Subject: Delivery robot for public canteens

Dear design office,

We buy equipment for canteens and restaurants in state hospitals and universities, where serving staff are short. We are preparing a tender for a restaurant delivery robot: it drives itself from kitchen to table, carries food on three open trays and has a touch screen for the guest. We expect to call off 3,000 a year.

It must carry 40 kg, shared evenly by the trays, at up to 1.2 m/s, on ramps of 5 degrees and over door strips 8 mm high. It has to turn on the spot in an 800 mm aisle. Staff must see over it, so 1,450 mm is the limit, and two people must lift it into a van, so 45 kg empty.

Each tray needs a flat area of at least 350 x 450 mm with 170 mm free above it, between 450 and 1,050 mm from the floor. Canteens differ, so our technicians must be able to reset tray heights in steps of 120 mm or less. A guest pressing the screen with 20 N must not rock the robot. Soup will be spilled on it. It is wiped, never hosed.

It works 10 hours on one charge and recharges within 4. Our docks are already installed: two sprung contacts, 78 and 108 mm above the floor, fed with 29.2 V at 7 A. We require an emergency stop to ISO 13850. The robot must hold on a ramp when power fails, and staff must be able to push it aside. Batteries and wheels are changed on site with hand tools.

Price carries half the marks. To bid, the works cost should stay under 2,500 dollars. The maker is an appliance firm with no welding shop, and it assembles by hand.

Kind regards,
Central Catering Procurement

**Design reasoning**

**What the ramp and the aisle ask**

I allow 37 kg for the robot, so it weighs 77 kg loaded. On 5 degrees gravity takes 77 x 9.81 x sin 5 = 66 N, and rolling about 15 N. A gentle start of 0.5 m/s2, for the soup's sake, adds 39 N. That makes 120 N at the floor.

The aisle decides where the drive goes. Drive wheels at one end would be simpler. But even the smallest permitted tray, with a 10 mm rim and 62 mm corners, over an axle 83 mm from its end, sweeps a circle of 820 mm. With the axle near the middle, my larger tray's corners reach 322 mm from the turning axis, a circle of 645 mm. So two driven wheels stand at the middle, 400 mm apart, with a caster toward each corner.

**Six wheels on an uneven floor**

Six wheels on a rigid base would leave a driven wheel hanging at the first dip. Springs could press the tyres down. At a friction of 0.4 they would need 120 / 0.4 = 300 N, which leaves only about 63 N of the empty robot's 363 N on the casters.

Levers share the weight instead. On each side a front rocker carries caster and drive wheel, and a rear rocker carries the other caster. A roller under the axle links them. The arms are 76 mm to the caster and 112 mm to the axle, so the tyres take 76 / 188 = 40% of the body's weight plus the motors' own: about 190 N empty and 350 N loaded. Travel of 4 degrees each way lets the wheel move 13 mm against the casters.

A free linkage would let the tower lean, so two opposed springs of 27 N/mm centre each side, polyurethane buffers end the travel and a small damper calms it. The casters are bought with sprung arms preloaded to 200 N. They stay rigid under the 100 to 125 N that each carries when the robot is loaded, and give 5 mm at a door strip.

The four rockers are die-cast A380, because pockets, bosses and axle cradle come out of one shot. Left and right use the same castings, which serves the price.

**Driving and holding**

Each wheel needs 120 x 0.0825 / 2 = 4.95 N m. A 6.5 inch hub motor gives 6.5 N m rated and 9.4 peak, and runs at 139 rpm for 1.2 m/s. A separate motor, gearbox, bearings and wheel would be four things to buy and align, so the price favours the hub motor. Its 17 mm axle beds in the rocker under a milled cap that bears on the axle's flat.

Holding the loaded robot on the ramp takes 2.7 N m a wheel. A spring-applied brake in each hub gives 5 N m without power.

**An arch without a weld**

A bent, welded tube would be the obvious frame for trays and screen, but the maker can't weld. Two straight 6063 extrusions, 100 x 34 mm with 2 mm walls, stand on die-cast feet, and a die-cast crossbar joins their tops. M5 screws into ports in the extrusion hold both ends of each leg. The same walls in steel would add about 4 kg, high up.

The hardest push at the top is the one that tips the loaded robot: 755 x 0.208 / 1.2 = 131 N, with the casters trailing outward. That is some 65 N m at each leg's foot, or about 7 MPa. The legs lean back 5.5 degrees. Moulded ABS half-shells cover the crossbar.

**Trays that can be moved**

A tapped strip inside each leg offers seven levels, 102 mm apart. Riveted nuts would fix each thread in a thin wall; the strip spreads the load and needs no setting tool. Folded aluminium brackets have two level rows of holes, and each level uses a column further on, so trays stack plumb on leaning legs. Each of a bracket's four screws is asked 260 N with a full load on the tray's front half. At 4 N m it clamps with about 4 kN and grips with 600 N at a friction of 0.15.

The PC-ABS trays have a 408 x 501 mm floor, ribbed underneath, and a silicone mat. Three levels are used, with the mats at 510, 714 and 918 mm. White plugs close the others.

**Base, covers and soup**

A 4.76 mm steel plate, cut by laser, is the datum for forks, feet and posts. An aluminium plate above it carries the computer, the motion controller, the amplifier and a reserve battery for the brakes. The battery hangs low between the wheels.

At 3,000 a year the covers are injection moulded. Thermoformed shells need cheaper tools, but each would want trimming and added bosses, which is hand work the price can't bear. What seeps through the seam round the deck runs into a gutter on the skirt's ledge. Its inner lip stands 1 mm above the rim, and four spouts drain it over the caster wells. Moulded guards are meant to keep the casters' spray off the electrics, which the spill test must show: they end at 125 mm, and drops should reach 116.

**Battery, sensors and leads**

The docks' 29.2 V is 8 x 3.65 V, the charging voltage of eight lithium iron phosphate cells. A bought pack of 25.6 V and 20 Ah holds 512 Wh. Two brass strips on the rear panel meet the dock.

Also bought are the motor driver, computer, display, lidar on the deck, 3D lidar low in the nose, and cameras. Motor leads leave through the hollow axles, with slack for the rockers. Screen power and the stop circuit climb inside one leg, data inside the other.

The latching stop button has two break contacts. Each feeds the coil of one of two relays in series, and pressing it also applies the brakes. A sunk button in the arch lifts the brakes while it is held. With a flat battery they would stay on until a charger was plugged in, so a reserve battery of 25.6 V and 0.6 Ah then feeds them while the button is held. At 0.9 A it lasts 0.6 / 0.9 = 0.67 h, and the stop button cuts it off too.

**Building and opening it**

Forks, stop posts and linkages go onto the bottom plate first, then motors, driver and power board, and the legs on their feet. Band, rear panel and nose follow, then the upper plate with its boards. Skirt and deck are lowered over the legs before crossbar, bow, screen and trays close the top. The battery goes in last, from below.

Battery and casters come out from below. For the reserve battery, the level plugs under the lowest tray come out and the deck slides up the legs. A drive motor is slower: the lower trays, their brackets and the level plugs come off, and deck and skirt slide up the legs.

**Check against the brief**

The changes asked for below aren't in the model that follows, and all of them hold up its release.

- Payload 40 kg: the brackets' screws grip it, with 600 N against 260. Whether trays and brackets bear it, with a door strip's shock and the trays' creep, isn't shown and is to be worked out. The rockers miss it: I estimate up to 143 MPa when a 10 mm strip is hit at full speed, against a yield of 160, and want no more than 160 / 1.5 = 107 MPa. Thicker walls must bring it there, at some cost in mass. But the spring inside each front rocker leaves them less than 2 mm a side, and the longer wheelbase asked for below lengthens the arms. Walls, spring and arms are to be worked out together, then tested.
- 1.2 m/s: met, as even 6.5 N m at 139 rpm takes only 95 W of each motor's 250. Ramps of 5 degrees: met in torque, 5.2 N m against 6.5. Grip is missed: at the foot of a ramp the empty robot's tyres keep an estimated 64 N of 190, so wet ramps are out of bounds until that is cured. Even dry, rolling and a gentle start, 8 + 20 N, ask more than 64 x 0.4 = 26 N before the slope pulls. Softer springs alone can't cure this, since the loaded tower's lean takes up 7 of their 9.7 N m a degree. Ballast at the axles must help them load the tyres; both are to be worked out against lean, mass, room and the longer wheelbase asked for below.
- Door strips of 8 mm: to be tested, above all in reverse.
- Turning in 800 mm: met, 645 mm.
- Height: met, 1,290 mm against 1,450. Mass: met, about 40.6 kg as drawn against 45. That is 3.6 kg more than the sums above allow for: the drive then needs 5.2 N m a wheel, still under 6.5. The larger battery, ballast, thicker rockers and longer base must be worked out from this weight, and share the 4.4 kg that are left.
- Tray area, height and steps: met, with 408 x 501 mm for 350 x 450, mats at 510 to 918 mm for 450 to 1,050, 189 mm free above the lower trays and 224 above the top one for 170, and 102 mm steps for 120.
- 20 N on the screen: to be tested. I estimate that a pair of casters unloads at 26 N. A firm stand against harder pushes is missed: with its casters trailing inward, the empty robot tips at 398 x 0.168 / 1.2 = 56 N on top. Its wheels must stand as far apart as the aisle allows, and the rockers and covers for that are to be worked out.
- Spills: to be tested. The base is open below.
- 10 hours: missed once the battery ages. A new one gives 512 / 50 = 10.2 h, which leaves almost no margin, and with a fifth lost it gives 8.2 h. A 25 Ah pack, about 1 kg heavier, must replace it: with a fifth lost it gives 640 x 0.8 / 50 = 10.2 h. That is just as tight, so the 50 W are to be measured. Whether such a pack comes in the present case is to be checked too, as hatch and strap leave no room for a larger one.
- Recharge within 4 hours: to be tested. It takes 20 / 7 = 2.9 h at full current (25 / 7 = 3.6 h with 25 Ah), and the final taper adds to that. So would the running electronics: the motion controller must therefore send computer, screen and sensors to sleep on the dock, which isn't in the model yet.
- Dock contacts: met, at 78 and 108 mm.
- ISO 13850: to be assessed. On the brakes alone the loaded robot stops in 0.48 m on the level (10 / 0.0825 = 121 N), and in about 1.1 m down the ramp.
- Holding without power: met in torque, 5 N m against 2.8. The empty robot's grip at the foot of a ramp is to be tested. Until its tyres carry more, it may slide there in the wet, so ballast and springs must be set for this too.
- Pushing aside: met while the stop button is out. With a flat battery, or the main switch off, the reserve battery lifts the brakes for 0.67 h in all.
- Changes on site with hand tools: met only with the robot raised, by at least 102 - 27 = 75 mm for the battery to pass under the lower band. A steady stand for that is still to be worked out. A drive motor takes far longer than a caster, and the reserve battery needs the deck raised.
- Works cost under 2,500 dollars: not shown, as nothing is costed. Parts, tools and assembly are to be priced before the bid. Hub motors, common left and right parts and moulded covers serve it.

design.py (build123d, millimetres) builds the pieces and their assembly, and ends with product, the parts list, where each made piece names the folder of its shop programs. Its other words: bodies: what moves as one, the first standing still; joins: how the copies of a body hold; joints: a tree, each at 0 in the pose drawn; holds_by: the pair that keeps a setting, or hand, or load; stops: copies that meet at the end of a range; loops: pins that close a linkage; rolls: how it runs on the floor; springs: their two ends; cables: drawn only; order: each copy with the way it comes from, and how far; show: about six seconds of the product at work; along: threaded on before the wire is fixed; in_place: wound, tied or threaded where it sits; carries: the load of its use; yearly: how many are made in a year; spec: the ratings, loads, sizes and flows of such a product; drives: what moves each axis; tools: tool points with their payload. Part 1 of 4:

FILE: design.py
"""Restaurant delivery robot: a two-wheel base, a leaning arch, three trays and a touch screen. The nose points to -y."""
import functools
from math import asin, atan2, cos, degrees, hypot, radians, sin, sqrt, tan

from build123d import *


SEAM, LEAST_DRAFT = 0.5, 0.6
SIDES = (1, -1)  # the robot's left, then its right
CLEAR = {3: 3.4, 4: 4.5, 5: 5.5, 6: 6.6}  # ISO 273, medium
PITCH = {3: 0.5, 4: 0.7, 5: 0.8, 6: 1.0}  # ISO 261, coarse
CLINCH = {4: (5.4, 7.9, 2.0)}  # self-clinching nuts: shank, body, height
STANDOFF_D = {3: 4.2, 4: 7.1}  # self-clinching standoffs
WASHER = (9, 4.3)  # for M4: across, bore
SCREW_HEADS = {"ISO4762": {5: (8.5, 5, 4), 6: (10, 6, 5)}, "ISO7380": {3: (5.7, 1.65, 2), 4: (7.6, 2.2, 2.5), 5: (9.5, 2.75, 3), 6: (10.5, 3.3, 4)}}  # across, high, key
UP = (Align.CENTER, Align.CENTER, Align.MIN)
DOWN = (Align.CENTER, Align.CENTER, Align.MAX)

# Plan of the base. Rows of (height, growth) give each shell's outline from it.
HALF_W, HALF_L, CORNER_R, END_R = 250, 269, 150, 1000
TAIL = (276, 165)  # half length and corner radius
BAND_BOTTOM, BAND_FLOOR, BAND_WIDEST, BAND_TOP, BAND_FLANGE = 27, 30, 48, 54, -8
BAND_OUT = [(BAND_BOTTOM, 11), (33, 15.5), (BAND_WIDEST, 17.5), (BAND_TOP, 15.5)]
BAND_IN = [(BAND_FLOOR, 9.5), (34.5, 12.5), (BAND_TOP, 13.4)]
SKIRT_BOTTOM, LEDGE_Z, DECK_EDGE_Z, RIM_Z, EAR_Z = BAND_TOP + SEAM, 152, 155, 158, 219
SKIRT_OUT = [(SKIRT_BOTTOM, 14), (DECK_EDGE_Z, 7.2), (EAR_Z, 5.6)]
SKIRT_WALL, RIM_IN, LEDGE_IN, LEDGE_GAP = 3, 2.6, -12.5, 224
LIP_AT, LIP_T, LIP_Z, SKIRT_LUG = -10, 1.8, 159, 16  # the gutter's inner lip stands higher than the rim
DRAINS, DRAIN_D, SPOUT_D, SPOUT_Z = [(s * x, y) for x, y in ((182, -232), (186, 230)) for s in SIDES], 6, 9.4, 142  # over the casters' wells
FLARE_R, RIM_FACET, EAR_FACET = 75, 1.5, (12, 1)  # the ear's facet: wide, deep
NOSE_TOP, NOSE_END_Y, NOSE_SLANT = 88, -168, 22
SCOOP = [(-292, 56.5), (-266, 60), (-266, 73), (-292, 94)]  # (y, z) of the groove that clears the low lidar's view
NOSE_WINDOW = (44, 11.4, 66.5)  # wide, high, height of its middle
NOSE_TABS = [(s * x, y) for x, y in ((70, -250), (226, -178)) for s in SIDES]
REAR_W, REAR_TOP, REAR_FACE_Y, REAR_DEPTH, REAR_WALL = 190, 132.5, 288, 16, 2.5
REAR_TABS, UPPER_TABS = ([(s * x, 255) for s in SIDES] for x in (40, 58))
TAB_W, TAB_T = 16, 2.5
CONTACT_L, CONTACT_W, CONTACT_T, CONTACT_STUD_X, CONTACT_Z = 90, 14, 1.52, 32, (78, 108)
STUD_L, WASHER_T, NUT_H, LUG_T, LUG_L, LUG_BARREL, WAVE_T = 16, 0.8, 3.2, 0.8, 16, 4.6, 0.5  # the M4 terminal behind a contact
SWITCH_AT, SOCKET_AT, SOCKET_D = (70, 108), (-70, 108), 16  # (x, z)
SWITCH_WELL, SWITCH_Y = (30, 24, 3), REAR_FACE_Y - 7  # wide, high, corner radius; its floor

# Deck. Rows: height, half width, and (half length, corner radius) of nose and tail.
DECK_Z, DECK_WALL, CREASE_R = 210, 3, 14
DECK_ROWS = [(150, 262, (277, 164), (286, 175)), (DECK_Z, 176, (230, 28), (206, 100))]
PANEL_W, PANEL_TOP, PANEL_T, BOND = 304, 201, 1.3, 0.1
WINDOW_W, WINDOW_H, WINDOW_Z, WINDOW_SINK, WINDOW_BEVEL = 88, 26, 183, 2.8, 55
WINDOW_EYES = [(3, 8), (-7, 5)]  # up the slope, diameter
FRONT_SLOPE = degrees(atan2(DECK_ROWS[1][0] - DECK_ROWS[0][0], DECK_ROWS[0][2][0] - DECK_ROWS[1][2][0]))
WINDOW_Y = -DECK_ROWS[1][2][0] - (DECK_Z - WINDOW_Z) / tan(radians(FRONT_SLOPE))
WINDOW = Pos(0, WINDOW_Y, WINDOW_Z) * Rot(FRONT_SLOPE, 0, 0)
LIDAR_Y, LIDAR_Z, LIDAR_TOP, LIDAR_D, TURRET_D = -173, 194, 262, 50, 43
LIDAR_SHOULDER, LIDAR_SEAL, LIDAR_SEAL_T = 28, (52, 42.6), 4
PLINTH_R, PLINTH_H, PLINTH_BLEND, COLLAR_R, COLLAR_H, COLLAR_WALL = 58, 5, 2.5, 50, 12, 2
COVER_Y, COVER_L, COVER_W, COVER_R, COVER_T = 166, 138, 46, 12, 2
BASIN, BASIN_Z, BASIN_WALL, SERVICE_PORT, SERVICE_LIP = (128, 36, 7), 202, 2.5, (64, 22, 4), 4  # under the cover: long, wide, corner radius
HOOK_W, HOOK_T, HOOK_L, HOOK_BARB = 12, 1.4, 11, 0.8
DECK_WELLS = [(s * x, y) for x, y in ((38, LIDAR_Y), (48, COVER_Y)) for s in SIDES]
DECK_SLOT_AT, DECK_SPRUE_AT, DECK_SPRUE_D = (-215, 128), (0, -22), 5.2

# Arch. Its frame stands on the feet, with z up the legs.
LEAN, LEG_X, LEG_Y, LEG_Z, LEG_L = 5.5, 235, 4, 205, 870
LEG_T, LEG_W, LEG_WALL, LEG_INNER_R, LEG_OUTER_R = 34, 100, 2, 24, 8
ARCH = Pos(0, LEG_Y, LEG_Z) * Rot(-LEAN, 0, 0)
EAR_Y = LEG_Y + (EAR_Z - LEG_Z) * tan(radians(LEAN))
LEG_IN, LEG_OUT = LEG_X - LEG_T / 2, LEG_X + LEG_T / 2
PORTS, PORT_D, PORT_THREAD = [(a * 7, b * 23) for a in SIDES for b in SIDES], 8.4, 16
STRIP_W, STRIP_T, STRIP_L, STRIP_PLAY = 31.75, 7.938, 770, 0.4
BOW = ARCH * Pos(0, 0, LEG_L)
BOW_TOP, BOW_UNDER, BOW_OUTER_R, BOW_INNER_R, BOW_WALL, BOW_DRAFT = 152, 104, 122, 70, 2.5, 0.7
SWELL, SWELL_FROM, SWELL_TO = 12, 78, 128
NECK_W, NECK_H, NECK_Z = 148, 56, 128
BOW_SCREWS = [(s * x, z) for x, z in ((104, 130), (186, 116)) for s in SIDES]  # (x, z)
BOW_BOSS_Y = -35
STOP_AT, STOP_D, SKY_AT, SKY_D = (42, 29), 16, (-42, 29), 16  # stop button and ceiling camera, (x, y)
RELEASE_AT, RELEASE_Y, RELEASE_D, RELEASE_WELL, RELEASE_STROKE = (0, 142), LEG_W / 2 - 6, 12, 20, 1.5  # brake release, sunk in the bow's back: (x, z), floor
CORE_INSET, CORE_HALF, CORE_WEB, CORE_RIB, CORE_FLANGE = 4, 12, 4, 3.5, 7
LOOK_W, LOOK_D, LOOK_SCREW_X, LOOK_SCREW_Z = 44, 18, 15, 101.5  # the camera that looks down and ahead
LOOK_LENS, LOOK_FACE, LOOK_TILT = (-33, -7.2), 12, 45  # its lenses, (y, z) from its screws

# Head. Its frame lies in the middle of the glass, with z toward the guest.
HEAD_W, HEAD_H, HEAD_R, HEAD_T, HEAD_WALL, BEZEL_T = 250, 167, 18, 16, 2.2, 6
HEAD_Y, HEAD_Z, HEAD_TILT = -78, 140, 24.5
HEAD_IN_BOW = Pos(0, HEAD_Y, HEAD_Z) * Rot(90 - HEAD_TILT, 0, 0)
HEAD = BOW * HEAD_IN_BOW
GLASS_T, GLASS_RIM, LCD_W, LCD_H, BEZEL_BOSS = 1.5, 2.2, 228, 143, 9
BEZEL_SCREWS = [(a * 98, b * 75.5) for a in SIDES for b in SIDES]
HEAD_SCREWS, HEAD_BRACKET_T = [(s * 50, y) for s in SIDES for y in (11, -5)], 2.66

# Trays. A tray's origin lies in its middle, level with the faces that rest on the brackets.
TRAY_W, TRAY_L, TRAY_R, TRAY_Y, TRAY_EDGE = 435, 520, 62, -11, 3.5
TRAY_FLOOR, TRAY_FLOOR_T, TRAY_WALL, TRAY_RIB, TRAY_RIB_DROP, TRAY_SPRUE_D = 8, 3, 2.4, 1.8, 5, 5.6
TRAY_PAN = (408, 501, 51)  # wide, long, corner radius
TRAY_SIDE = [(-270, 18, 0), (-175, 18, 120), (0, 60, 150), (100, 64, 40), (166, 30, 40), (270, 30, 0)]  # (y, z, radius) along the top edge
DIP_W, DIP_SLOPE, DIP_Z = 94, 8, 10
MAT_T, MAT_GROOVE, MAT_PITCH, MAT_ZIG = 1.8, 0.5, 17, 47
LEVELS, LEVEL_PITCH, LEVEL_FIRST, LEVELS_USED = 7, 102.5, 122, (2, 4, 6)  # along the leg
LEVEL_HOLES, COLUMN_PITCH = 22, LEVEL_PITCH * sin(radians(LEAN))  # between a bracket's rows of holes, and between its columns
# Four screws clamp each bracket. A full load on the top tray's front half asks 260 N of each, and each grips with 600.
BRACKET_HOLE_D, LEVEL_HOLE_D = 5.3, 8  # ISO 273, fine; the leg's holes clear the screws by 0.5 or more
BRACKET_T, BRACKET_FROM, BRACKET_TO, BRACKET_H, BRACKET_MID = 3.04, -22, 104, 50, 30
BRACKET_REACH, BRACKET_WING, BRACKET_COLUMNS = 48, 50, 12
TRAY_SCREW_X, TRAY_SCREWS_Y = 184, (-58, 41, 140)
PLUG_W, PLUG_H, PLUG_T = 30, 33, 1.2

# Chassis
PLATE_T, SUPPORT_T, SHEET_T = 4.76, 2.28, 1.9
FLOOR_Z, SUPPORT_Z = BAND_FLOOR + PLATE_T, LEDGE_Z - SUPPORT_T
CORNERS = [(a, b) for b in (-1, 1) for a in SIDES]
BAND_SCREWS = [(s * x, y) for x, y in ((116, -262), (244, -156), (HALF_W, 0), (240, 164), (116, 269)) for s in SIDES]
BAND_SLOT_L = 6  # the band's slots point to its middle: they take up its shrinkage and keep it centred
SKIRT_SCREWS = [(s * x, y) for x, y in ((90, -248), (226, -155), (218, 172), (90, 255)) for s in SIDES]
POSTS, POST_D, POST_THREAD = [(s * x, y) for x, y in ((58, -222), (92, 240)) for s in SIDES], 15.875, 18
ACCESS_D = 10  # holes that let a straight driver through a plate
FOOT_HALF, FOOT_WEB, FOOT_RIB, FOOT_PAD, FOOT_PAD_Y, FOOT_PAD_L, FOOT_SCREW_X = 9, 4, 4, 9, 96, 24, 9.5
FOOT_SCREWS = [(s * LEG_X + a * FOOT_SCREW_X, b * FOOT_PAD_Y) for s in SIDES for a, b in CORNERS]
LEG_PAD_L = 62

# Drive wheels and their self-levelling linkage
# On each side the rocker carries the front caster and the drive wheel, the rear rocker carries the rear caster, and a roller links the two under the axle.
# All six wheels so stay on the floor and share its load: the tyres take 190 N of the empty robot and 350 N of the loaded one.
# Two opposed springs centre each linkage with 8 N a mm of wheel travel, and a damper calms it. On a level floor the springs cancel. When a pair of casters lifts,
# they right the body with 9.7 N m a degree, against the 7 with which the loaded tower leans on; at the foot of a 5 degree ramp the empty robot's tyres keep 64 N.
WHEEL_X, WHEEL_R, WHEEL_W, AXLE_D, AXLE_FLAT = 200, 82.5, 45, 17, 7
ROCKER_X, ROCKER_ARM, PIVOT_Z, ROCKER_TOP, ROCKER_W, ROCKER_WALL = 152, 112, 78, 10, 40, 3.5
ROCKER_BELLY, SEAT_DEPTH, ROCKER_DRAFT, POCKET_DRAFT = 20, 26, 1.5, 2.4  # depth of the walls under the pivot, and over the caster
PIN_D, BUSH_D, BUSH_L, BOSS_D, BOSS_HALF = 10, 12, 12, 19, 17
LINK_Z, LINK_EYE, TONGUE_W, ROLLER_D, ROLLER_L, ROLLER_PLAY, ROLLER_RUN = 57, 23, 22, 14, 25, 0.1, 12
TONGUE_WAY, CRADLE_PLAY = (13, -3, 5), 0.1  # the arch over the rear rocker's tongue: half width, height, radius; the axle beds on the floor of its cast cradle
FORK_GAP, FORK_WALL, FORK_BASE, FORK_L = 36.8, 5, 9, 28
FORK_HALF = FORK_GAP / 2 + FORK_WALL
FORKS = [(a * ROCKER_X, b * ROCKER_ARM) for a, b in CORNERS]
DOWEL_X, DOWEL_Y = 13, 8
FORK_SCREWS, FORK_DOWELS = [(s * 9, 0) for s in SIDES], [(s * DOWEL_X, s * DOWEL_Y) for s in SIDES]
DOWEL_D, DOWEL_L, DOWEL_PRESS, DOWEL_SLIP = 4, 12, 3.98, 4.03  # pressed into the fork, a slip fit in the plate: the wheel's toe holds to 0.1 degree
DOWEL_SLOT_L, DOWEL_SLOT_TURN = 5, degrees(atan2(DOWEL_Y, DOWEL_X))  # a fork's first dowel stands in a hole, its second in a slot that points to the first
PIN_HEAD, PIN_PLAY, PIN_FLOAT, PIN_GROOVE, PIN_TIP = (14, 3), 0.05, 0.4, (8, 1.1), 2.5  # groove to DIN 6799
CAP_L, CAP_T, CAP_GAP, CAP_SLOT = 47.625, 12.7, 0.8, 13
CAP_Z = PIVOT_Z + ROCKER_TOP + CAP_GAP
CAP_SCREWS = [(a * 12, b * 15) for a, b in CORNERS]
STOP_ARM, STOP_POST_D, STOP_HOLE = 72, 9.525, 13  # both springs, and the buffers that guide them, sit on a post that passes through the rocker and ties the plates together
STOP_POSTS = [(s * ROCKER_X, STOP_ARM - ROCKER_ARM) for s in SIDES]
BUFFER_D, BUFFER_BORE, BUMP_L, DROOP_L, ROCKER_RANGE = 18, 9.3, 56, 44, (-4, 4)  # the wheel moves 13 each way against the casters
SPRING_D, SPRING_WIRE, SPRING_COILS = 26, 3.5, 5  # 27 N a mm; each is fitted 6.3 short, and moves by 5
DROOP_FREE, DROOP_FITTED = 56, PIVOT_Z + ROCKER_TOP - ROCKER_WALL - FLOOR_Z
BUMP_FREE, BUMP_FITTED = 68, SUPPORT_Z - PIVOT_Z - ROCKER_TOP
DAMPER_D, DAMPER_TUBE, DAMPER_ROD, DAMPER_STROKE, DAMPER_EYE = 14, 56, 5, 22, (17, 10)  # eye: across, wide
DAMPER_BUSH, DAMPER_SLEEVE = 20, 16  # their lengths, on the link pin and on the stand
DAMPER_X, DAMPER_Y, DAMPER_Z = ROCKER_X - (ROCKER_W + DAMPER_BUSH) / 2, 42, 132  # its upper eye
DAMPER_L, DAMPER_LEAN = hypot(DAMPER_Y, DAMPER_Z - LINK_Z), degrees(atan2(DAMPER_Y, DAMPER_Z - LINK_Z))
STAND_H, STAND_FOOT, STAND_T, STAND_W, STAND_SCREWS = 107.95, 31.75, 7.938, 24, [(0, s * 6) for s in SIDES]
STAND_BACK = DAMPER_SLEEVE / 2 + STAND_T
STANDS = [(s * DAMPER_X, DAMPER_Y) for s in SIDES]
PIN_GRIP, LINK_GRIP = 2 * FORK_HALF + PIN_FLOAT, ROCKER_W + DAMPER_BUSH + PIN_FLOAT
STOP_WASHER, BRAKE_D = (18, 5.5, 2), 76

# Casters
# Each wheel runs in a swing arm on a preloaded buffer: rigid under the 125 N of the loaded robot, it gives 5 mm to a step in the floor.
CASTER_Y, CASTER_WELL = 188, 126
CASTERS = [(a * ROCKER_X, b * CASTER_Y) for a, b in CORNERS]
CASTER_R, CASTER_W, CASTER_H, CASTER_TRAIL, CASTER_PLATE, CASTER_PLATE_T = 37.5, 24, 95, 20, 60, 2.5
CASTER_SCREWS = [(a * 22, b * 22) for a, b in CORNERS]
CASTER_SHEET, CASTER_PIVOT, CASTER_SWING = 2, (-24, -52), 6.5  # the arm's pivot, (y, z) from the middle of the plate, and its travel in degrees
CASTER_BUFFER, CASTER_BUFFER_AT = (18, 17, 6), (-35, -28)  # across, long, bore; (y, z) of its seat in the fork
GUARD_R, GUARD_H, GUARD_WALL, GUARD_ARC, GUARD_DRAFT = CASTER_WELL / 2 + 0.5, 90, 2, 130, 2  # at 1.2 m/s a tread throws drops 116 high; the guard ends at 125
GUARD_SCREWS, GUARD_BOSS = [(-45, s * 55) for s in SIDES], (7, 12)  # across, high

# A rocker's origin lies on its pivot, with y toward the axle. Its plan is (half width, y, radius) at its lowest level; back and belly are (y, z, radius)
SEAT_AT, SEAT_Z = (0, ROCKER_ARM - CASTER_Y), CASTER_H - PIVOT_Z
EYE_Z = LINK_Z - PIVOT_Z
KEEL_Z, TONGUE_END = EYE_Z - LINK_EYE / 2, ROCKER_ARM + (ROLLER_RUN + LINK_EYE) / 2
EYE_HALF = ROCKER_W / 2 - LINK_EYE / 2 * tan(radians(ROCKER_DRAFT))
SEAT_HALF = CASTER_PLATE / 2 + 1.5
SEAT_END = SEAT_AT[1] - SEAT_HALF
SEAT_THREAD, SEAT_CORE_D = 16, 7  # the caster's bosses are tapped so deep, and cored from above
SEAT_PLAN = [(SEAT_HALF, SEAT_END, 9), (SEAT_HALF, -53, 8), (BOSS_HALF - 0.3, -18, 20), (BOSS_HALF - 0.3, 24, 30)]
SEAT_BACK = [(SEAT_END - 60, SEAT_Z + SEAT_DEPTH, 0), (-32, SEAT_Z + SEAT_DEPTH, 12), (-6, ROCKER_TOP, 12)]
SEAT_BELLY = [(SEAT_END - 60, SEAT_Z, 0), (-38, SEAT_Z, 16), (-10, -ROCKER_BELLY, 10)]
FRONT_ROCKER = (SEAT_PLAN + [(ROCKER_W / 2, 52, 30), (ROCKER_W / 2, ROCKER_ARM + 23.5, 7)],
                SEAT_BACK + [(ROCKER_ARM + 30, ROCKER_TOP, 0)],
                SEAT_BELLY + [(ROCKER_ARM - 28, -ROCKER_BELLY, 12), (ROCKER_ARM - 12, KEEL_Z, 10), (ROCKER_ARM + 4, KEEL_Z, 20), (ROCKER_ARM + 30, KEEL_Z + 5, 0)])
REAR_ROCKER = (SEAT_PLAN + [(TONGUE_W / 2, 78, 30), (TONGUE_W / 2, TONGUE_END + 5, 0)],
               SEAT_BACK + [(16, ROCKER_TOP, 20), (80, KEEL_Z + LINK_EYE, 20), (TONGUE_END, KEEL_Z + LINK_EYE, 11.4)],
               SEAT_BELLY + [(30, -ROCKER_BELLY, 20), (76, KEEL_Z, 20), (TONGUE_END, KEEL_Z, 11.4), (TONGUE_END, EYE_Z, 0)])

# Battery, boards and sensors
BATTERY, BATTERY_PLAY, PAD_T, PAD_ROOM, STRAP_W = (184, 150, 102), 1, 6, 4, 60
PAD = (STRAP_W, BATTERY[1] - 10, 4)
BATTERY_Z = BAND_FLOOR + PAD_ROOM
NICHE, NICHE_AT, BATTERY_PLUGS = (46, 24, 50), (60, 63), {"power": (-10, 16, 8, 16), "data": (12, 9, 6, 7)}  # plugs in the niche: x, wide, deep, high
STRAP_SCREWS, BAY_SCREWS = ([(a * x, b * 89) for a, b in CORNERS] for x in (18, 40))
DRIVER, DRIVER_Y = (150, 97, 31), -153
DRIVER_SCREWS = [(a * 69, b * 30) for a, b in CORNERS]
POWER, POWER_Y, POWER_Z = (160, 120, 1.6), 164, BAND_FLOOR + 10
POWER_SCREWS, FUSE_AT = [(x, s * 55) for x in (-75, 0, 75) for s in SIDES], (41.6, -37)
POWER_PLUGS = {"battery": (68, -37), "drives": (-68, -37), "dock": (72, 2), "socket": (72, 22), "switch": (56, 53), "stop": (39.3, 53), "controller": (17, 53),
               "reserve": (-11.5, 53), "computer": (-26, 53), "head": (-42, 53), "amplifier": (-60, 53), "left brake": (-72, -1), "right brake": (-72, -11)}
LOW_LIDAR_Y, LOW_LIDAR_SCREW_X = -242, 15
BOARD_Z = SUPPORT_Z + 8
BOARDS = {"computer": ((0, 45), (130, 100)), "controller": ((0, COVER_Y), (70, 56)), "amplifier": ((-80, -75), (60, 44))}  # middle, size
SOCKETS = {"driver": {"left motor": (48, 34), "right motor": (-48, 34), "supply": (-22, 34), "bus": (8, 34)},
           "computer": {"supply": (-48, 42), "controller": (0, 42), "head": (-58, 22), "left antenna": (48, 42), "camera": (30, -42), "deck lidar": (12, -42),
                        "low lidar": (-6, -42), "audio": (-26, -42), "right antenna": (-28, 42)},
           "controller": {"computer": (0, -22), "supply": (-20, -22), "bus": (20, -22), "battery": (28, -8)},
           "amplifier": {"right speaker": (-17, 14), "supply": (-6, 14), "left speaker": (5, 14), "audio": (16, 14)}}
SPEAKERS, SPEAKER, SPEAKER_SCREW_Y = [(s * 132, 160) for s in SIDES], (52, 56, 24), 34
RESERVE, RESERVE_AT, RESERVE_SCREW_Y = (54, 59, 30), (84, -46), 35.5  # lifts the brakes when the battery is flat
GROMMETS, GROMMET_HOLE = [(0, -105), (80, 115), (-80, 115)], 32
LIDAR_SCREW_X, LIDAR_SCREW_Y, LIDAR_FOOT_Y, LIDAR_BRACKET_W = 15, 10, 34, 50
CAMERA, CAMERA_BACK, CAMERA_SCREWS = (80, 20, 14), 21, [(s * 20, 2) for s in SIDES]
CAMERA_FOOT_SCREWS = [(s * 36, -220) for s in SIDES]
HEAD_BRACKET_SCREWS = [(s * 24, 131) for s in SIDES]
MOTOR_LEAD, LEAD_CLIPS, CLIP_REACH, CLIP_WALL = 6.5, [(s * 119, -78) for s in SIDES], 10, 1.25
TIE_W, BASE_TIES, BOW_TIES = 16, [(s * 104, 0) for s in SIDES], [(s * 76, 120) for s in SIDES]  # (x, y) and (x, z)
FLOOR_TABS = NOSE_TABS + REAR_TABS + LEAD_CLIPS

MARKER_Z = 115


def level_along(level):
    return LEVEL_FIRST + level * LEVEL_PITCH


def level_rows(levels):
    return [level_along(k) + s * LEVEL_HOLES / 2 for k in levels for s in (-1, 1)]


def level_holes(levels, skew=0):
    """(across, along) the leg of these levels' four holes. The screws stand in level rows, so their skew is the lean; the leg's holes have none, and suit both sides."""
    return [(s * COLUMN_PITCH * cos(radians(skew)), along + s * COLUMN_PITCH * sin(radians(skew))) for along in level_rows(levels) for s in SIDES]


def tray_z(level):
    return LEG_Z + level_along(level) * cos(radians(LEAN)) - BRACKET_MID


def bracket_holes():
    """(y, z) of a tray bracket's two rows. Each level lies one column further on, so that the trays stack plumb on the leaning legs."""
    top = LEVELS - 1
    return [(LEG_Y - TRAY_Y + (along - k * LEVEL_PITCH) * sin(radians(LEAN)), LEG_Z + along * cos(radians(LEAN)) - tray_z(top))
            for along in level_rows([top]) for k in range(-1, BRACKET_COLUMNS - 1)]


def plan(grow, z=0, half_w=HALF_W, nose=(HALF_L, CORNER_R), tail=TAIL):
    """The base's outline at height z: straight flanks, and a bowed nose and tail, each (half length, corner radius)."""
    flank = []
    with BuildSketch(Plane.XY.offset(z)) as outline:
        with BuildLine():
            for s, (half_l, corner) in zip(SIDES, (tail, nose)):
                turn, r = asin((half_w - corner) / (END_R - corner)), corner + grow
                flank.append(s * (half_l - END_R + (END_R - corner) * cos(turn)))
                x, y = s * (half_w - corner + r * sin(turn)), flank[-1] + s * r * cos(turn)
                RadiusArc((s * (half_w + grow), flank[-1]), (x, y), -r)
                ThreePointArc((x, y), (0, s * (half_l + grow)), (-x, y))
                RadiusArc((-x, y), (-s * (half_w + grow), flank[-1]), -r)
            for s in SIDES:
                Line([(s * (half_w + grow), y) for y in flank[::-s]])
        make_face()
    return outline.sketch.face()


def hull(rows):
    """The plan, lofted through rows of (height, growth)."""
    with BuildPart() as body:
        loft([plan(grow, z) for z, grow in rows], ruled=True)
    return body.part


def rounded(corners, plane=Plane.XY):
    """A face through corners (a, b) or (a, b, radius)."""
    with BuildSketch(plane) as outline:
        with BuildLine():
            Polyline([c[:2] for c in corners], close=True)
        make_face()
        for a, b, *radius in corners:
            if any(radius):
                fillet(outline.vertices().sort_by_distance((a, b, 0))[0], radius[0])
    return outline.sketch.face()


def across(corners, width=600):
    """A side view, (y, z, radius), drawn out along x."""
    with BuildPart() as body:
        extrude(rounded(corners, Plane.YZ), width / 2, both=True)
    return body.part


def drafted(width, length, radius, start, end, draft, at=Plane.XY):
    """A round-cornered block that has its sizes at height start and narrows by the draft toward height end."""
    more = max(0, -abs(end - start) * tan(radians(draft)))
    root, tip = (end, start) if more else (start, end)
    with BuildPart() as body:
        with BuildSketch(at.offset(root) if tip > root else -at.offset(root)):
            if radius:
                RectangleRounded(width + 2 * more, length + 2 * more, radius + more)
            else:
                Rectangle(width + 2 * more, length + 2 * more)
        extrude(amount=abs(tip - root), taper=abs(draft))
    return body.part


def turned(*profile):
    """A body of revolution about z through (radius, z) or (radius, z, blend)."""
    with BuildPart() as body:
        revolve(rounded(profile, Plane.XZ), Axis.Z)
    return body.part


def peg(d, start, end, draft=0.0):
    """A round boss or core pin along z that has diameter d at height start and narrows by the draft toward height end."""
    return turned((0, start), (d / 2, start), (d / 2 - abs(end - start) * tan(radians(draft)), end), (0, end))


def facing_back(x, z, y=0):
    """A place whose z points to the robot's rear."""
    return Pos(x, y, z) * Rot(-90, 0, 0)


def folded(path, thickness, width):
    """Sheet along a middle line of (y, z), bent at an inside radius of one thickness."""
    ways = [atan2(b[1] - a[1], b[0] - a[0]) for a, b in zip(path, path[1:])]
    outline = []
    for side in SIDES:
        flank = []
        for (y, z), before, after in zip(path, ways[:1] + ways, ways + ways[-1:]):
            turn = atan2(sin(after - before), cos(after - before))
            out, way = side * thickness / 2 / cos(turn / 2), before + turn / 2
            flank.append((y - out * sin(way), z + out * cos(way), turn and thickness * (1 if turn * side > 0 else 2)))
        outline += flank[::side]
    return across(outline, width)


# ---------------------------------------------------------------- Shells of the base

def make_band():
    with BuildPart() as band:
        add(hull(BAND_OUT))
        fillet(band.edges().filter_by_position(Axis.Z, BAND_OUT[1][0] - 0.1, BAND_OUT[1][0] + 0.1), 8)
        add(hull(BAND_IN), mode=Mode.SUBTRACT)
        add(hull([(BAND_BOTTOM, BAND_FLANGE), (BAND_FLOOR, BAND_FLANGE + 0.1)]), mode=Mode.SUBTRACT)
        with BuildSketch(Plane.XY.offset(BAND_BOTTOM)):
            with Locations([Pos(x, y) * Rot(0, 0, degrees(atan2(y, x))) for x, y in BAND_SCREWS]):
                SlotOverall(BAND_SLOT_L, CLEAR[4])
        extrude(amount=BAND_FLOOR - BAND_BOTTOM, mode=Mode.SUBTRACT)
        for radius, places in ((6.5, [at for at in FOOT_SCREWS if abs(at[0]) > LEG_X]), (CASTER_WELL / 2, CASTERS)):  # room for screws and casters
            with Locations([(x, y, BAND_BOTTOM) for x, y in places]):
                Cylinder(radius, BAND_FLOOR - BAND_BOTTOM, align=UP, mode=Mode.SUBTRACT)
    return band.part


def skirt_room(wall=SKIRT_WALL, top=LEDGE_Z):
    (z0, g0), (z1, g1) = SKIRT_OUT[:2]
    return hull([(z, g0 + (g1 - g0) * (z - z0) / (z1 - z0) - wall) for z in (z0 - 2, top)])


def nose_zone(gap):
    """What the nose takes of the skirt, seen from the side."""
    return across([(-320, BAND_TOP - 2), (NOSE_END_Y + NOSE_SLANT + gap, BAND_TOP - 2), (NOSE_END_Y + gap, NOSE_TOP + gap, 14), (-320, NOSE_TOP - 1.5 + gap)])


def rear_notch():
    """What the rear panel takes of the skirt"""
    return drafted(REAR_W + 2 * SEAM, 50, 0, REAR_TOP + SEAM, BAND_TOP - 1, -0.7, Plane((0, HALF_L, 0)))


def gutter_lip():
    """Makes the ledge a gutter, shut at its ends, for what seeps through the deck's seam"""
    lean = (LIP_Z - DECK_EDGE_Z) * tan(radians(1.5))
    with BuildPart() as lip:
        for s, mode in zip(SIDES, (Mode.ADD, Mode.SUBTRACT)):
            add(hull([(DECK_EDGE_Z, LIP_AT + s * LIP_T / 2), (LIP_Z, LIP_AT + s * (LIP_T / 2 - lean))]), mode=mode)
        add(drafted(3 * HALF_W, LEDGE_GAP + LIP_T, 0, DECK_EDGE_Z, LIP_Z, -1.5), mode=Mode.SUBTRACT)
        with BuildPart():  # the dams follow the deck's underside
            with GridLocations(2 * (HALF_W + LIP_AT) + 12, LEDGE_GAP + LIP_T, 2, 2):
                add(drafted(12 + LIP_T + 1, LIP_T, 0, DECK_EDGE_Z, LIP_Z, 1.5))
            add(deck_crown(DECK_WALL + 0.1), mode=Mode.INTERSECT)
    return lip.part


def ear_outline(plane, inset=0.0):
    """An ear from the side, drawn smaller by inset: the rim sweeps up to it beside each leg."""
    half, rise = LEG_W / 2 + DECK_WALL + 1, EAR_Z - RIM_Z
    run = sqrt(FLARE_R ** 2 - (FLARE_R - rise) ** 2) - 8
    with BuildSketch(plane) as outline:
        with BuildLine():
            for s in SIDES:
                top, foot = (EAR_Y + s * (half - inset), EAR_Z - inset), (EAR_Y + s * (half + run - inset), RIM_Z - inset)
                RadiusArc(top, foot, -s * FLARE_R)
                Polyline(foot, (s * 320, foot[1]), (s * 320, BAND_TOP))
            Line((-320, BAND_TOP), (320, BAND_TOP))
            Line([(EAR_Y + s * (half - inset), EAR_Z - inset) for s in SIDES])
        make_face()
    return outline.sketch.face()


def ear_facet():
    """What the broad facet round the left ear takes off the flank."""
    (z0, g0), (z1, g1), (wide, deep) = *SKIRT_OUT[1:], EAR_FACET
    lean = (g0 - g1) / (z1 - z0)
    flank = Plane((HALF_W + g0 + lean * z0 - deep, 0, 0), (0, 1, 0), (1, 0, lean))
    with BuildPart() as facet:
        extrude(rounded([(s * HALF_L, z) for s in SIDES for z in (MARKER_Z, EAR_Z + 1)[::s]], flank), 3 * deep, dir=flank.z_dir)
        loft([ear_outline(flank.offset(k * deep), k * wide) for k in (0, 3)], ruled=True, mode=Mode.SUBTRACT)
    return facet.part


def make_skirt():
    facet = ear_facet()
    with BuildPart() as mouth:  # what the ledge and its screw lugs leave open; it stops short of the arch feet
        with BuildSketch(Plane.XY.offset(LEDGE_Z - 1)):
            add(plan(LEDGE_IN))
            Rectangle(2 * (HALF_W + RIM_IN) - 0.4, LEDGE_GAP)
            with Locations(SKIRT_SCREWS):
                Circle(SKIRT_LUG / 2, mode=Mode.SUBTRACT)
                Circle(CLEAR[4] / 2)
        extrude(amount=5)
    with BuildPart() as skirt:
        add(hull(SKIRT_OUT))
        extrude(ear_outline(Plane.YZ), 300, both=True, mode=Mode.INTERSECT)
        chamfer(skirt.edges().filter_by(lambda e: e.bounding_box().min.Z > RIM_Z - 0.1 and hypot(e.center().X, e.center().Y) > HALF_W), RIM_FACET)
        add(facet, mode=Mode.SUBTRACT)
        mirror(facet, Plane.YZ, mode=Mode.SUBTRACT)
        add(skirt_room(), mode=Mode.SUBTRACT)
        add(hull([(DECK_EDGE_Z, RIM_IN), (EAR_Z + 1, RIM_IN + 0.7)]), mode=Mode.SUBTRACT)
        add(mouth.part, mode=Mode.SUBTRACT)
        add(gutter_lip())
        with Locations(DRAINS):  # spouts lead the gutter through the support plate, to drip on the floor
            add(peg(SPOUT_D, LEDGE_Z, SPOUT_Z, 1))
            add(peg(DRAIN_D, SPOUT_Z, DECK_EDGE_Z, LEAST_DRAFT), mode=Mode.SUBTRACT)
        add(nose_zone(SEAM), mode=Mode.SUBTRACT)
        add(rear_notch(), mode=Mode.SUBTRACT)
    return skirt.part


def scoop(wall=0.0):
    (y0, z0), (y1, z1), (y2, z2), (y3, z3) = SCOOP
    return across([(y0, z0 - wall), (y1 + wall, z1 - wall, 1 + wall), (y2 + wall, z2 + wall / 2, 1 + wall), (y3, z3 + 1.3 * wall)])


def fork_tab(length):
    """A level tab with a slot for an M4 screw at the origin; it is open toward +y, and its root lies at -length."""
    root, tip = ((run - 3) * tan(radians(LEAST_DRAFT)) for run in (length, -6))
    with BuildPart() as tab:
        add(across([(-length, -root), (6, -tip), (6, TAB_T + tip), (-length, TAB_T + root)]))
        extrude(rounded([(-TAB_W / 2 - 1, -length), (TAB_W / 2 + 1, -length), (TAB_W / 2, 6, 2), (-TAB_W / 2, 6, 2)]), 2 * TAB_T, both=True, mode=Mode.INTERSECT)
        extrude(rounded([(-2.2, -2.3, 2), (2.2, -2.3, 2), (2.4, 7), (-2.4, 7)]), 2 * TAB_T, both=True, mode=Mode.SUBTRACT)
    return tab.part


def nose_room(wall):
    with BuildPart() as room:
        add(skirt_room(wall))
        add(scoop(wall), mode=Mode.SUBTRACT)
    return room.part


def make_nose():
    wide, high, middle = NOSE_WINDOW
    with BuildPart() as room:
        add(nose_room(TAB_T))
        with Locations([(x, y, SKIRT_BOTTOM + SEAM) for x, y in NOSE_TABS]):
            add(fork_tab(45), mode=Mode.SUBTRACT)
    with BuildPart() as nose:
        add(hull(SKIRT_OUT[:2]))
        add(nose_zone(0), mode=Mode.INTERSECT)
        add(scoop(), mode=Mode.SUBTRACT)
        add(room.part, mode=Mode.SUBTRACT)
        with Locations(facing_back(0, middle, SCOOP[1][0])):
            add(drafted(wide, high, 1.5, -0.5, 4, 2), mode=Mode.SUBTRACT)
    return nose.part


def switch_well(wall, end):
    return facing_back(*SWITCH_AT) * drafted(*grown(SWITCH_WELL, wall), SWITCH_Y - wall, end, -3)


def make_rear_panel():
    """Carries the dock contacts, the charging socket and, in a well that keeps shoes off it, the main switch"""
    high, middle, rim = REAR_TOP - SKIRT_BOTTOM, (REAR_TOP + SKIRT_BOTTOM) / 2, REAR_FACE_Y - REAR_DEPTH
    with BuildPart() as panel:
        with Locations(facing_back(0, middle)):
            add(drafted(REAR_W, high, 4, rim, REAR_FACE_Y, 1.5))
        fillet(panel.edges().group_by(Axis.Y)[-1], 3)
        with Locations(facing_back(0, middle)):
            add(drafted(REAR_W - 6, high - 6, 1.5, rim, REAR_FACE_Y - REAR_WALL, 1.5), mode=Mode.SUBTRACT)
        add(switch_well(REAR_WALL, REAR_FACE_Y - 1))
        add(switch_well(0, REAR_FACE_Y + 1), mode=Mode.SUBTRACT)
        for tabs, z in ((REAR_TABS, SKIRT_BOTTOM + SEAM), (UPPER_TABS, REAR_TOP - SEAM - TAB_T)):
            with Locations([Pos(x, y, z) * Rot(0, 0, 180) for x, y in tabs]):
                add(fork_tab(rim - tabs[0][1]))
        with BuildSketch(Plane.XZ.offset(-REAR_FACE_Y)):
            with Locations([(s * CONTACT_STUD_X, z) for z in CONTACT_Z for s in SIDES]):
                Circle(CLEAR[4] / 2)
            with Locations(SWITCH_AT):
                Rectangle(19.2, 12.9)  # cut-out of a 21 x 15 rocker switch
            with Locations(SOCKET_AT):
                Circle(SOCKET_D / 2 + 0.15)  # GX16 panel hole
            with Locations((SOCKET_AT[0], CONTACT_Z[0])), GridLocations(0, 7, 1, 4):
                SlotOverall(30, 3)  # vents
        extrude(amount=REAR_DEPTH, mode=Mode.SUBTRACT)
    return panel.part


@functools.cache
def deck_crown(depth):
    """The deck's plateau and slopes, with the bevelled dish of the camera's window, so far under their outer face."""
    with BuildPart() as crown:
        loft([plan(-0.4 * depth, z - depth, *sizes) for z, *sizes in DECK_ROWS], ruled=True)
        fillet(crown.faces().sort_by(Axis.Z)[-1].edges(), CREASE_R - depth)
        add(WINDOW * drafted(*grown((WINDOW_W, WINDOW_H, WINDOW_H / 2 - 1), 0.7 + 0.3 * depth), -WINDOW_SINK - depth, 1, -WINDOW_BEVEL), mode=Mode.SUBTRACT)
    return crown.part


@functools.cache
def deck_body(depth):
    """The crown, with the fairing that sweeps up round each leg and the lidar's plinth."""
    grow, floor = DECK_WALL - depth, DECK_EDGE_Z - 1 - depth
    with BuildPart() as fairing:
        with Locations((LEG_IN + 60, EAR_Y, floor)):
            Box(320, 300, 2, align=DOWN)
            add(drafted(120 + 2 * grow, LEG_W + 2 * grow, LEG_INNER_R + grow, 0, 100, 0))
        fillet(fairing.faces().filter_by(Plane.XY).sort_by(Axis.Z)[1].inner_wires()[0].edges(), FLARE_R + depth)
        split(bisect_by=Plane.YZ.offset(LEG_OUT + 4 + depth), keep=Keep.BOTTOM)
        split(bisect_by=Plane.XY.offset(floor + 0.5))
    with BuildPart() as body:
        add(deck_crown(depth))
        add(fairing.part)
        mirror(fairing.part, Plane.YZ)
        with Locations((0, LIDAR_Y, DECK_Z - depth)):
            add(turned((0, -10), (PLINTH_R + 3 - depth, -10), (PLINTH_R - 2 - depth, PLINTH_H, 4 - depth), (0, PLINTH_H)))
        if not depth:
            fillet(body.edges(Select.NEW), PLINTH_BLEND)
    return body.part


def panel_zone(gap):
    """What the sensor panel takes of the deck's front slope, seen from above."""
    top = DECK_ROWS[1][2][0] + (DECK_Z - PANEL_TOP) / tan(radians(FRONT_SLOPE))
    with BuildPart() as zone:
        with BuildSketch(Plane.XY.offset(LEDGE_Z)) as outline:
            with Locations((0, -250)):
                Rectangle(PANEL_W + 2 * gap, 100)
            with Locations((0, END_R - top)):
                Circle(END_R - gap, mode=Mode.SUBTRACT)
            fillet(outline.vertices().group_by(Axis.Y)[-1], 8 + gap)
        extrude(amount=DECK_Z - LEDGE_Z)
    return zone.part


def deck_outline():
    return hull([(DECK_EDGE_Z, RIM_IN - 0.4), (EAR_Z, RIM_IN - 1.1)])


def grown(sizes, by):
    """Length, width and corner radius of an outline that lies so far outside another."""
    return sizes[0] + 2 * by, sizes[1] + 2 * by, sizes[2] + by


def service_port():
    return drafted(*SERVICE_PORT, BASIN_Z + SERVICE_LIP, BASIN_Z - BASIN_WALL, -1)


def make_deck():
    plinth_top, recess = DECK_Z + PLINTH_H, DECK_Z - COVER_T
    with BuildPart() as panel_bed:
        add(panel_zone(SEAM))
        add(deck_crown(PANEL_T + BOND), mode=Mode.SUBTRACT)
    with BuildPart() as deck:
        add(deck_body(0))
        add(deck_outline(), mode=Mode.INTERSECT)
        add(deck_body(DECK_WALL), mode=Mode.SUBTRACT)
        add(panel_bed.part, mode=Mode.SUBTRACT)
        with Locations((0, COVER_Y)):  # bed of the service cover, the basin in which it seals, and the raised lip of the port
            add(drafted(COVER_L + 6, COVER_W + 6, COVER_R + 3, DECK_Z - 1, recess - DECK_WALL, 5))
            add(drafted(*grown(BASIN, BASIN_WALL), BASIN_Z - BASIN_WALL, recess, -1))
            add(drafted(COVER_L + 2 * SEAM, COVER_W + 0.4, COVER_R + 0.2, recess, DECK_Z + 1, -3), mode=Mode.SUBTRACT)
            add(drafted(*BASIN, BASIN_Z, DECK_Z, -1), mode=Mode.SUBTRACT)
            add(drafted(*grown(SERVICE_PORT, 1.8), BASIN_Z, BASIN_Z + SERVICE_LIP, 1))
            add(service_port(), mode=Mode.SUBTRACT)
        for x, y in DECK_WELLS:  # screw wells under collar and cover
            top = plinth_top if y == LIDAR_Y else BASIN_Z
            with Locations((x, y)):
                add(peg(14, LEDGE_Z, top - 1, -1.2))
                add(peg(9.5, DECK_EDGE_Z, top + 1, -1.2), mode=Mode.SUBTRACT)
                add(peg(CLEAR[4], LEDGE_Z, DECK_EDGE_Z), mode=Mode.SUBTRACT)
        with Locations([(0, LIDAR_Y + s * (COLLAR_R + 0.75)) for s in SIDES]):  # ribs under which the collar's snap arms catch
            add(drafted(HOOK_W + 6, 2, 0, plinth_top - 1, plinth_top - HOOK_L, LEAST_DRAFT))
        with Locations(DECK_SPRUE_AT):  # root of the sprue
            add(peg(DECK_SPRUE_D, LEDGE_Z, DECK_Z - 1, -LEAST_DRAFT))
        with BuildSketch(Plane.XY.offset(plinth_top)):
            with Locations((0, LIDAR_Y)):
                Circle(LIDAR_D / 2 + 2.5)
                with GridLocations(0, 2 * (COLLAR_R - 2.3), 1, 2):
                    Rectangle(HOOK_W + 0.6, 4)
        extrude(amount=-12, mode=Mode.SUBTRACT)
        with Locations((0, WINDOW_Y + 3.6)):
            add(drafted(WINDOW_W - 14, 12.5, 5, WINDOW_Z - 16, WINDOW_Z + 16, -1), mode=Mode.SUBTRACT)
        with Locations(DECK_SLOT_AT):
            add(drafted(5, 16, 2, RIM_Z + 12, DECK_Z, -1), mode=Mode.SUBTRACT)
    return deck.part


def window_zone(gap, draft):
    return drafted(WINDOW_W + 2 * gap, WINDOW_H + 2 * gap, WINDOW_H / 2 + gap - 1, -6, 3, draft)

def make_sensor_panel():
    with BuildPart() as panel:
        add(deck_crown(0))
        add(panel_zone(0), mode=Mode.INTERSECT)
        add(deck_outline(), mode=Mode.INTERSECT)
        add(deck_crown(PANEL_T), mode=Mode.SUBTRACT)
        add(WINDOW * window_zone(0.2, -2), mode=Mode.SUBTRACT)
    return panel.part


def make_camera_window():
    with BuildPart() as window:
        add(drafted(WINDOW_W, WINDOW_H, WINDOW_H / 2 - 1, -PANEL_T, 0, 2))
        for y, d in WINDOW_EYES:  # polished spots in front of lens and projector
            with Locations((0, y)):
                add(peg(d, 0, -0.2, 45), mode=Mode.SUBTRACT)
    return window.part


def hook():
    """A snap arm that hangs from z = 0 with its outer face at y = 0. Its barb holds the collar down on the seal; a blade in the seam prises it out"""
    tip = -HOOK_L - 4
    with BuildPart() as arm:
        add(across([(-HOOK_T - 0.3, 1), (-0.1, 1), (0, -HOOK_L - 0.05), (HOOK_BARB, -HOOK_L - 0.05), (HOOK_BARB, tip + 3), (-0.4, tip), (-HOOK_T, tip)], HOOK_W + 2))
        add(drafted(HOOK_W, 10, 0, 1, tip, 1), mode=Mode.INTERSECT)
    return arm.part


def make_lidar_collar():
    bore, inner = TURRET_D / 2 + SEAM, COLLAR_R - COLLAR_WALL - 0.4
    with BuildPart() as collar:
        add(turned((inner, 0), (COLLAR_R, 0), (COLLAR_R, 1.2), (COLLAR_R - 1, COLLAR_H - 1, 3), (bore, COLLAR_H), (bore, COLLAR_H - COLLAR_WALL), (inner - 0.5, COLLAR_H - 1 - COLLAR_WALL, 1)))
        with Locations([Rot(0, 0, a) * Pos(0, COLLAR_R - 0.4) for a in (0, 180)]):
            add(hook())
    return collar.part


def make_lidar_seal():
    """Foam, squeezed between the lidar's shoulder and the collar"""
    return ring(*LIDAR_SEAL, 0, LIDAR_SEAL_T)


def make_service_cover():
    """A soft bung: the bead round its skirt is squeezed in the deck's basin and keeps spills out."""
    deep = DECK_Z - COVER_T - BASIN_Z - 1
    with BuildPart() as cover:
        add(drafted(*grown(BASIN, -0.05), 0, -deep, 1))
        for s in SIDES:
            add(drafted(*grown(BASIN, 0.3), -deep / 2, s * 1.5 - deep / 2, 20))
        add(drafted(*grown(BASIN, -1.6), -deep, 0, 1), mode=Mode.SUBTRACT)
        add(drafted(COVER_L, COVER_W, COVER_R, 0, COVER_T, 2))
        with Locations((0, COVER_W / 2)):  # nail notch
            add(drafted(14, 4, 1.5, 0, COVER_T, -2), mode=Mode.SUBTRACT)
    return cover.part


# ---------------------------------------------------------------- Arch and head

def leg_outline(inset):
    """Flat toward +x, the outside; round toward the trays."""
    u, v = LEG_T / 2 - inset, LEG_W / 2 - inset
    return rounded([(u, -v, LEG_OUTER_R - inset), (u, v, LEG_OUTER_R - inset), (-u, v, LEG_INNER_R - inset), (-u, -v, LEG_INNER_R - inset)])


def leg_section():
    """The extrusion, with four screw ports and a channel for the nut strip"""
    inner = LEG_WALL - LEG_T / 2
    with BuildSketch() as section:
        add(leg_outline(0))
        add(leg_outline(LEG_WALL), mode=Mode.SUBTRACT)
        for s in SIDES:  # a rib beside each edge of the strip, and a lip behind it
            with Locations((inner + 1, s * (STRIP_W + STRIP_PLAY + LEG_WALL) / 2)):
                RectangleRounded(4, LEG_WALL, 0.8)
            with Locations((inner + STRIP_T + STRIP_PLAY + LEG_WALL / 2, s * (STRIP_W / 2 + 0.8))):
                RectangleRounded(LEG_WALL, 7.4, 0.8)
        for u, v in PORTS:
            out = 1 if u > 0 else -1
            with Locations((u + out * 6.3, v)):
                Rectangle(5.4, 3)
            with Locations((u, v)):
                Circle(PORT_D / 2)
                Circle((5 - PITCH[5]) / 2, mode=Mode.SUBTRACT)
            with Locations((u - out * 3.2, v)):
                Rectangle(4, 2.3, mode=Mode.SUBTRACT)
    return section.sketch


def make_leg():
    with BuildPart() as leg:
        extrude(leg_section(), LEG_L, dir=(0, 0, 1))
        with Locations([(u, v, z) for u, v in PORTS for z in (0, LEG_L)]):
            Cylinder(2.5, 2 * PORT_THREAD, mode=Mode.SUBTRACT)
        with Locations([Pos(-LEG_T / 2, v, z) * Rot(0, 90, 0) for v, z in level_holes(range(LEVELS))]):
            Cylinder(LEVEL_HOLE_D / 2, LEG_WALL, align=UP, mode=Mode.SUBTRACT)
    return leg.part


def make_level_plug():
    """Hides the four holes of a level that carries no tray."""
    with BuildPart() as plug:
        add(drafted(PLUG_H, PLUG_W, 3, 0, PLUG_T, 2))
        with GridLocations(LEVEL_HOLES, 2 * COLUMN_PITCH, 2, 2):
            r = LEVEL_HOLE_D / 2  # a soft bead on each peg is squeezed in its hole
            add(turned((r - 1.5, 0), (r, 0), (r + 0.35, -0.5), (r + 0.35, -1.4), (r - 0.2, -1.9), (r - 1.45, -1.9)))
    return plug.part


def arch_outline(half, top, radius, swell, inset):
    """An arch in (x, z) whose crown swells in the middle, drawn smaller by inset."""
    slope = 2 * atan2(abs(swell), SWELL_TO - SWELL_FROM)
    blend = (SWELL_TO - SWELL_FROM) / 2 / sin(slope) - 4 if swell else 0
    lead, way = (blend + 4) * tan(slope / 2), 1 if swell > 0 else -1
    shift = -way * inset * tan(slope / 2)
    side = [(half - inset, -30), (half - inset, top - inset, radius - inset)]
    if swell:
        side += [(SWELL_TO - lead + shift, top - inset, blend + way * inset), (SWELL_FROM + lead + shift, top + swell - inset, blend - way * inset)]
    return side + [(-x, *rest) for x, *rest in side[::-1]]


def bow_band(inset, y, swell=SWELL):
    """The bow seen from the front, at depth y."""
    outer, inner = arch_outline(LEG_OUT, BOW_TOP, BOW_OUTER_R, swell, inset), arch_outline(LEG_IN, BOW_UNDER, BOW_INNER_R, -swell, -inset)
    return rounded(outer + inner[::-1], Plane.XZ.offset(-y))


@functools.cache
def bow_body(depth):
    """The front half of the bow, so far under its outer face. At its ends its section is the leg's."""
    front = LEG_W / 2 - depth
    with BuildPart() as body:
        loft([bow_band(depth, 0), bow_band(depth + front * tan(radians(BOW_DRAFT)), -front)], ruled=True)
        for half, radius in ((LEG_IN, LEG_INNER_R), (LEG_OUT, LEG_OUTER_R)):
            rim = body.faces().sort_by(Axis.Y)[0].edges().filter_by(lambda e: e.center().Z > -29)
            chain = min(Wire.combine(rim), key=lambda w: w.length * (1 if half == LEG_IN else -1))
            fillet(chain.edges(), radius - depth)
    return body.part


def bow_shell():
    """What both halves of the bow share: the wall, and ribs that bear on the crossbar."""
    with BuildPart() as ribs:
        for s in SIDES:
            with Locations(facing_back(s * 145, BOW_TOP - 7)):
                add(drafted(1.2, 12, 0, -CORE_HALF, -LEG_W / 2, -0.55))
            with Locations(facing_back(s * (LEG_OUT - 4), 22)):
                add(drafted(7, 1.2, 0, -CORE_HALF, -LEG_W / 2, -0.55))
        add(bow_body(BOW_WALL / 2), mode=Mode.INTERSECT)
    with BuildPart() as shell:
        add(bow_body(0))
        add(bow_body(BOW_WALL), mode=Mode.SUBTRACT)
        split(bisect_by=Plane.XY.offset(SEAM))
        add(ribs.part)
    return shell.part


def neck(wall, start):
    return drafted(NECK_W - 2 * wall, NECK_H - 2 * wall, 10 - wall, start, 100, 1, Plane.XZ.shift_origin((0, 0, NECK_Z)))


def look_window():
    """Where the camera looks out of the bow's lower front edge."""
    return facing_back(0, BOW_UNDER - SWELL) * drafted(LOOK_W + 2.5, 15.4, 0, 0, -45, 1)


def make_bow_front():
    with BuildPart() as collar:  # the neck that reaches the head
        add(neck(0, 30))
        split(bisect_by=Plane(HEAD_IN_BOW).offset(-HEAD_T - SEAM), keep=Keep.BOTTOM)
        add(bow_body(BOW_WALL / 2), mode=Mode.SUBTRACT)
    with BuildPart() as bosses:
        with Locations([facing_back(x, z) for x, z in BOW_SCREWS]):
            add(peg(7, BOW_BOSS_Y, -LEG_W / 2, -1))
        add(bow_body(BOW_WALL / 2), mode=Mode.INTERSECT)
    with BuildPart() as shell:
        add(bow_shell())
        add(collar.part)
        add(neck(BOW_WALL, 26), mode=Mode.SUBTRACT)
        add(bosses.part)
        with Locations([facing_back(x, z) for x, z in BOW_SCREWS]):
            add(peg(2.8, BOW_BOSS_Y, BOW_BOSS_Y - 11.5, 0.5), mode=Mode.SUBTRACT)
        add(look_window(), mode=Mode.SUBTRACT)
    return shell.part


def release_well(wall, end):
    return facing_back(*RELEASE_AT) * peg(RELEASE_WELL + 2 * wall, RELEASE_Y - wall, end, -3)


def make_bow_rear():
    with BuildPart() as wells:  # they pass through the crossbar and locate the bow on it
        with Locations([facing_back(x, z) for x, z in BOW_SCREWS]):
            add(peg(11.6, BOW_BOSS_Y, LEG_W / 2, -0.6))
    with BuildPart() as outside:
        with Locations((0, 20, BOW_UNDER)):
            Box(2 * LEG_OUT + 20, 40, 150, align=(Align.CENTER, Align.MIN, Align.CENTER))
        with Locations((0, 0, BOW_TOP)):
            Box(NECK_W, LEG_W, 30, align=(Align.CENTER, Align.MIN, Align.MIN))
        add(bow_body(BOW_WALL / 2), rotation=(0, 0, 180), mode=Mode.SUBTRACT)
    with BuildPart() as shell:
        add(wells.part)
        with Locations([facing_back(STOP_AT[0] + s * 20, BOW_TOP - CORE_INSET + 10) for s in SIDES]):  # ribs lead a blow on the stop button into the crossbar
            add(drafted(1.2, 20, 0, 2, LEG_W / 2, -LEAST_DRAFT))
        add(outside.part, mode=Mode.SUBTRACT)
        add(bow_shell(), rotation=(0, 0, 180))
        with Locations([facing_back(x, z) for x, z in BOW_SCREWS]):
            add(peg(7.6, BOW_BOSS_Y + BOW_WALL, LEG_W / 2 + 1, -0.6), mode=Mode.SUBTRACT)
            add(peg(3.9, BOW_BOSS_Y, BOW_BOSS_Y + BOW_WALL), mode=Mode.SUBTRACT)
        add(release_well(BOW_WALL, LEG_W / 2 - 1))  # only a finger reaches the brake release
        add(release_well(0, LEG_W / 2 + 1), mode=Mode.SUBTRACT)
        with Locations(facing_back(*RELEASE_AT)):
            add(peg(RELEASE_D + 0.3, RELEASE_Y - BOW_WALL, RELEASE_Y), mode=Mode.SUBTRACT)
        for at, d in ((STOP_AT, STOP_D), (SKY_AT, SKY_D)):  # 16 mm panel holes, IEC 60947-5-1
            with Locations((*at, BOW_TOP + SWELL)):
                Cylinder(d / 2 + 0.15, 10, mode=Mode.SUBTRACT)
    return shell.part


def head_block(inset, start, end, draft):
    return drafted(HEAD_W - 2 * inset, HEAD_H - 2 * inset, HEAD_R - inset, start, end, draft)


def make_head_bezel():
    bed = -GLASS_T - BOND
    with BuildPart() as bezel:
        add(head_block(0, -BEZEL_T, 0, 2))
        fillet(bezel.edges().group_by(Axis.Z)[-1], 1)
        add(head_block(GLASS_RIM, bed, 1, -2), mode=Mode.SUBTRACT)
        add(head_block(HEAD_WALL, -BEZEL_T, bed - HEAD_WALL, 2), mode=Mode.SUBTRACT)
        add(drafted(LCD_W + 2, LCD_H + 2, 1, 0, -BEZEL_T, 1), mode=Mode.SUBTRACT)
        with Locations(BEZEL_SCREWS):
            add(peg(4.8, -BEZEL_BOSS, bed - 1, -1))
            add(peg(1.7, -BEZEL_BOSS, bed - 1.5, 0.5), mode=Mode.SUBTRACT)
    return bezel.part


def make_head_back():
    with BuildPart() as room:
        add(head_block(1.4 * HEAD_WALL, -BEZEL_T, HEAD_WALL - HEAD_T, 45))
        with Locations(BEZEL_SCREWS):
            add(peg(9, -BEZEL_BOSS, -HEAD_T, -2), mode=Mode.SUBTRACT)
    with BuildPart() as back:
        add(head_block(0, -BEZEL_T, -HEAD_T, 45))
        add(room.part, mode=Mode.SUBTRACT)
        with Locations(BEZEL_SCREWS):
            add(peg(5, -BEZEL_BOSS - 2, -HEAD_T, -2), mode=Mode.SUBTRACT)
            add(peg(2.5, -BEZEL_BOSS, -BEZEL_BOSS - 2), mode=Mode.SUBTRACT)
        with BuildSketch(Plane.XY.offset(-HEAD_T)):
            SlotOverall(34, 16)  # cable way
            with Locations(HEAD_SCREWS):
                Circle(CLEAR[4] / 2)
        extrude(amount=HEAD_WALL, mode=Mode.SUBTRACT)
    return back.part


def make_display():
    """A 10.1 inch touch display: cover glass, panel and its interface board."""
    with BuildPart() as display:
        add(head_block(GLASS_RIM + SEAM, 0, -GLASS_T, 0))
        add(drafted(LCD_W, LCD_H, 0, -GLASS_T, -6, 0))
        add(drafted(70, 50, 0, -6, -9, 0))
        add(drafted(22, 9, 0, -9, -13, 0))  # keyed socket
    return display.part


# ---------------------------------------------------------------- Trays

@functools.cache
def tray_body(depth):
    """The tray's rim, cheeks and floor, so far under their outer face."""
    wide, long, corner = TRAY_PAN
    dip, rise = DIP_W / 2 + depth / 2, TRAY_SIDE[0][1] - DIP_Z
    with BuildPart() as body:
        add(drafted(TRAY_W - 2 * depth, TRAY_L - 2 * depth, TRAY_R - depth, TRAY_EDGE - depth, 70, 1.5))
        add(across([(TRAY_SIDE[0][0], -10), *[(y, z - depth, r) for y, z, r in TRAY_SIDE], (TRAY_SIDE[-1][0], -10)]), mode=Mode.INTERSECT)
        add(drafted(wide + 2 * depth, long + 2 * depth, corner + depth, TRAY_FLOOR - depth, 75, -3), mode=Mode.SUBTRACT)
        if not depth:
            crest = body.faces().filter_by(lambda f: f.normal_at().Z > 0.7 and f.center().Z > TRAY_FLOOR + 1)
            edges = [e for f in crest for e in f.edges()]
            fillet([e for e in edges if edges.count(e) == 1], 2.4)
        mouth = [(-dip - 2 * DIP_SLOPE, DIP_Z + 2 * rise - depth), (-dip, DIP_Z - depth, 4), (dip, DIP_Z - depth, 4), (dip + 2 * DIP_SLOPE, DIP_Z + 2 * rise - depth)]
        extrude(rounded(mouth, Plane.XZ.offset(TRAY_L / 2)), 20, both=True, mode=Mode.SUBTRACT)
    return body.part
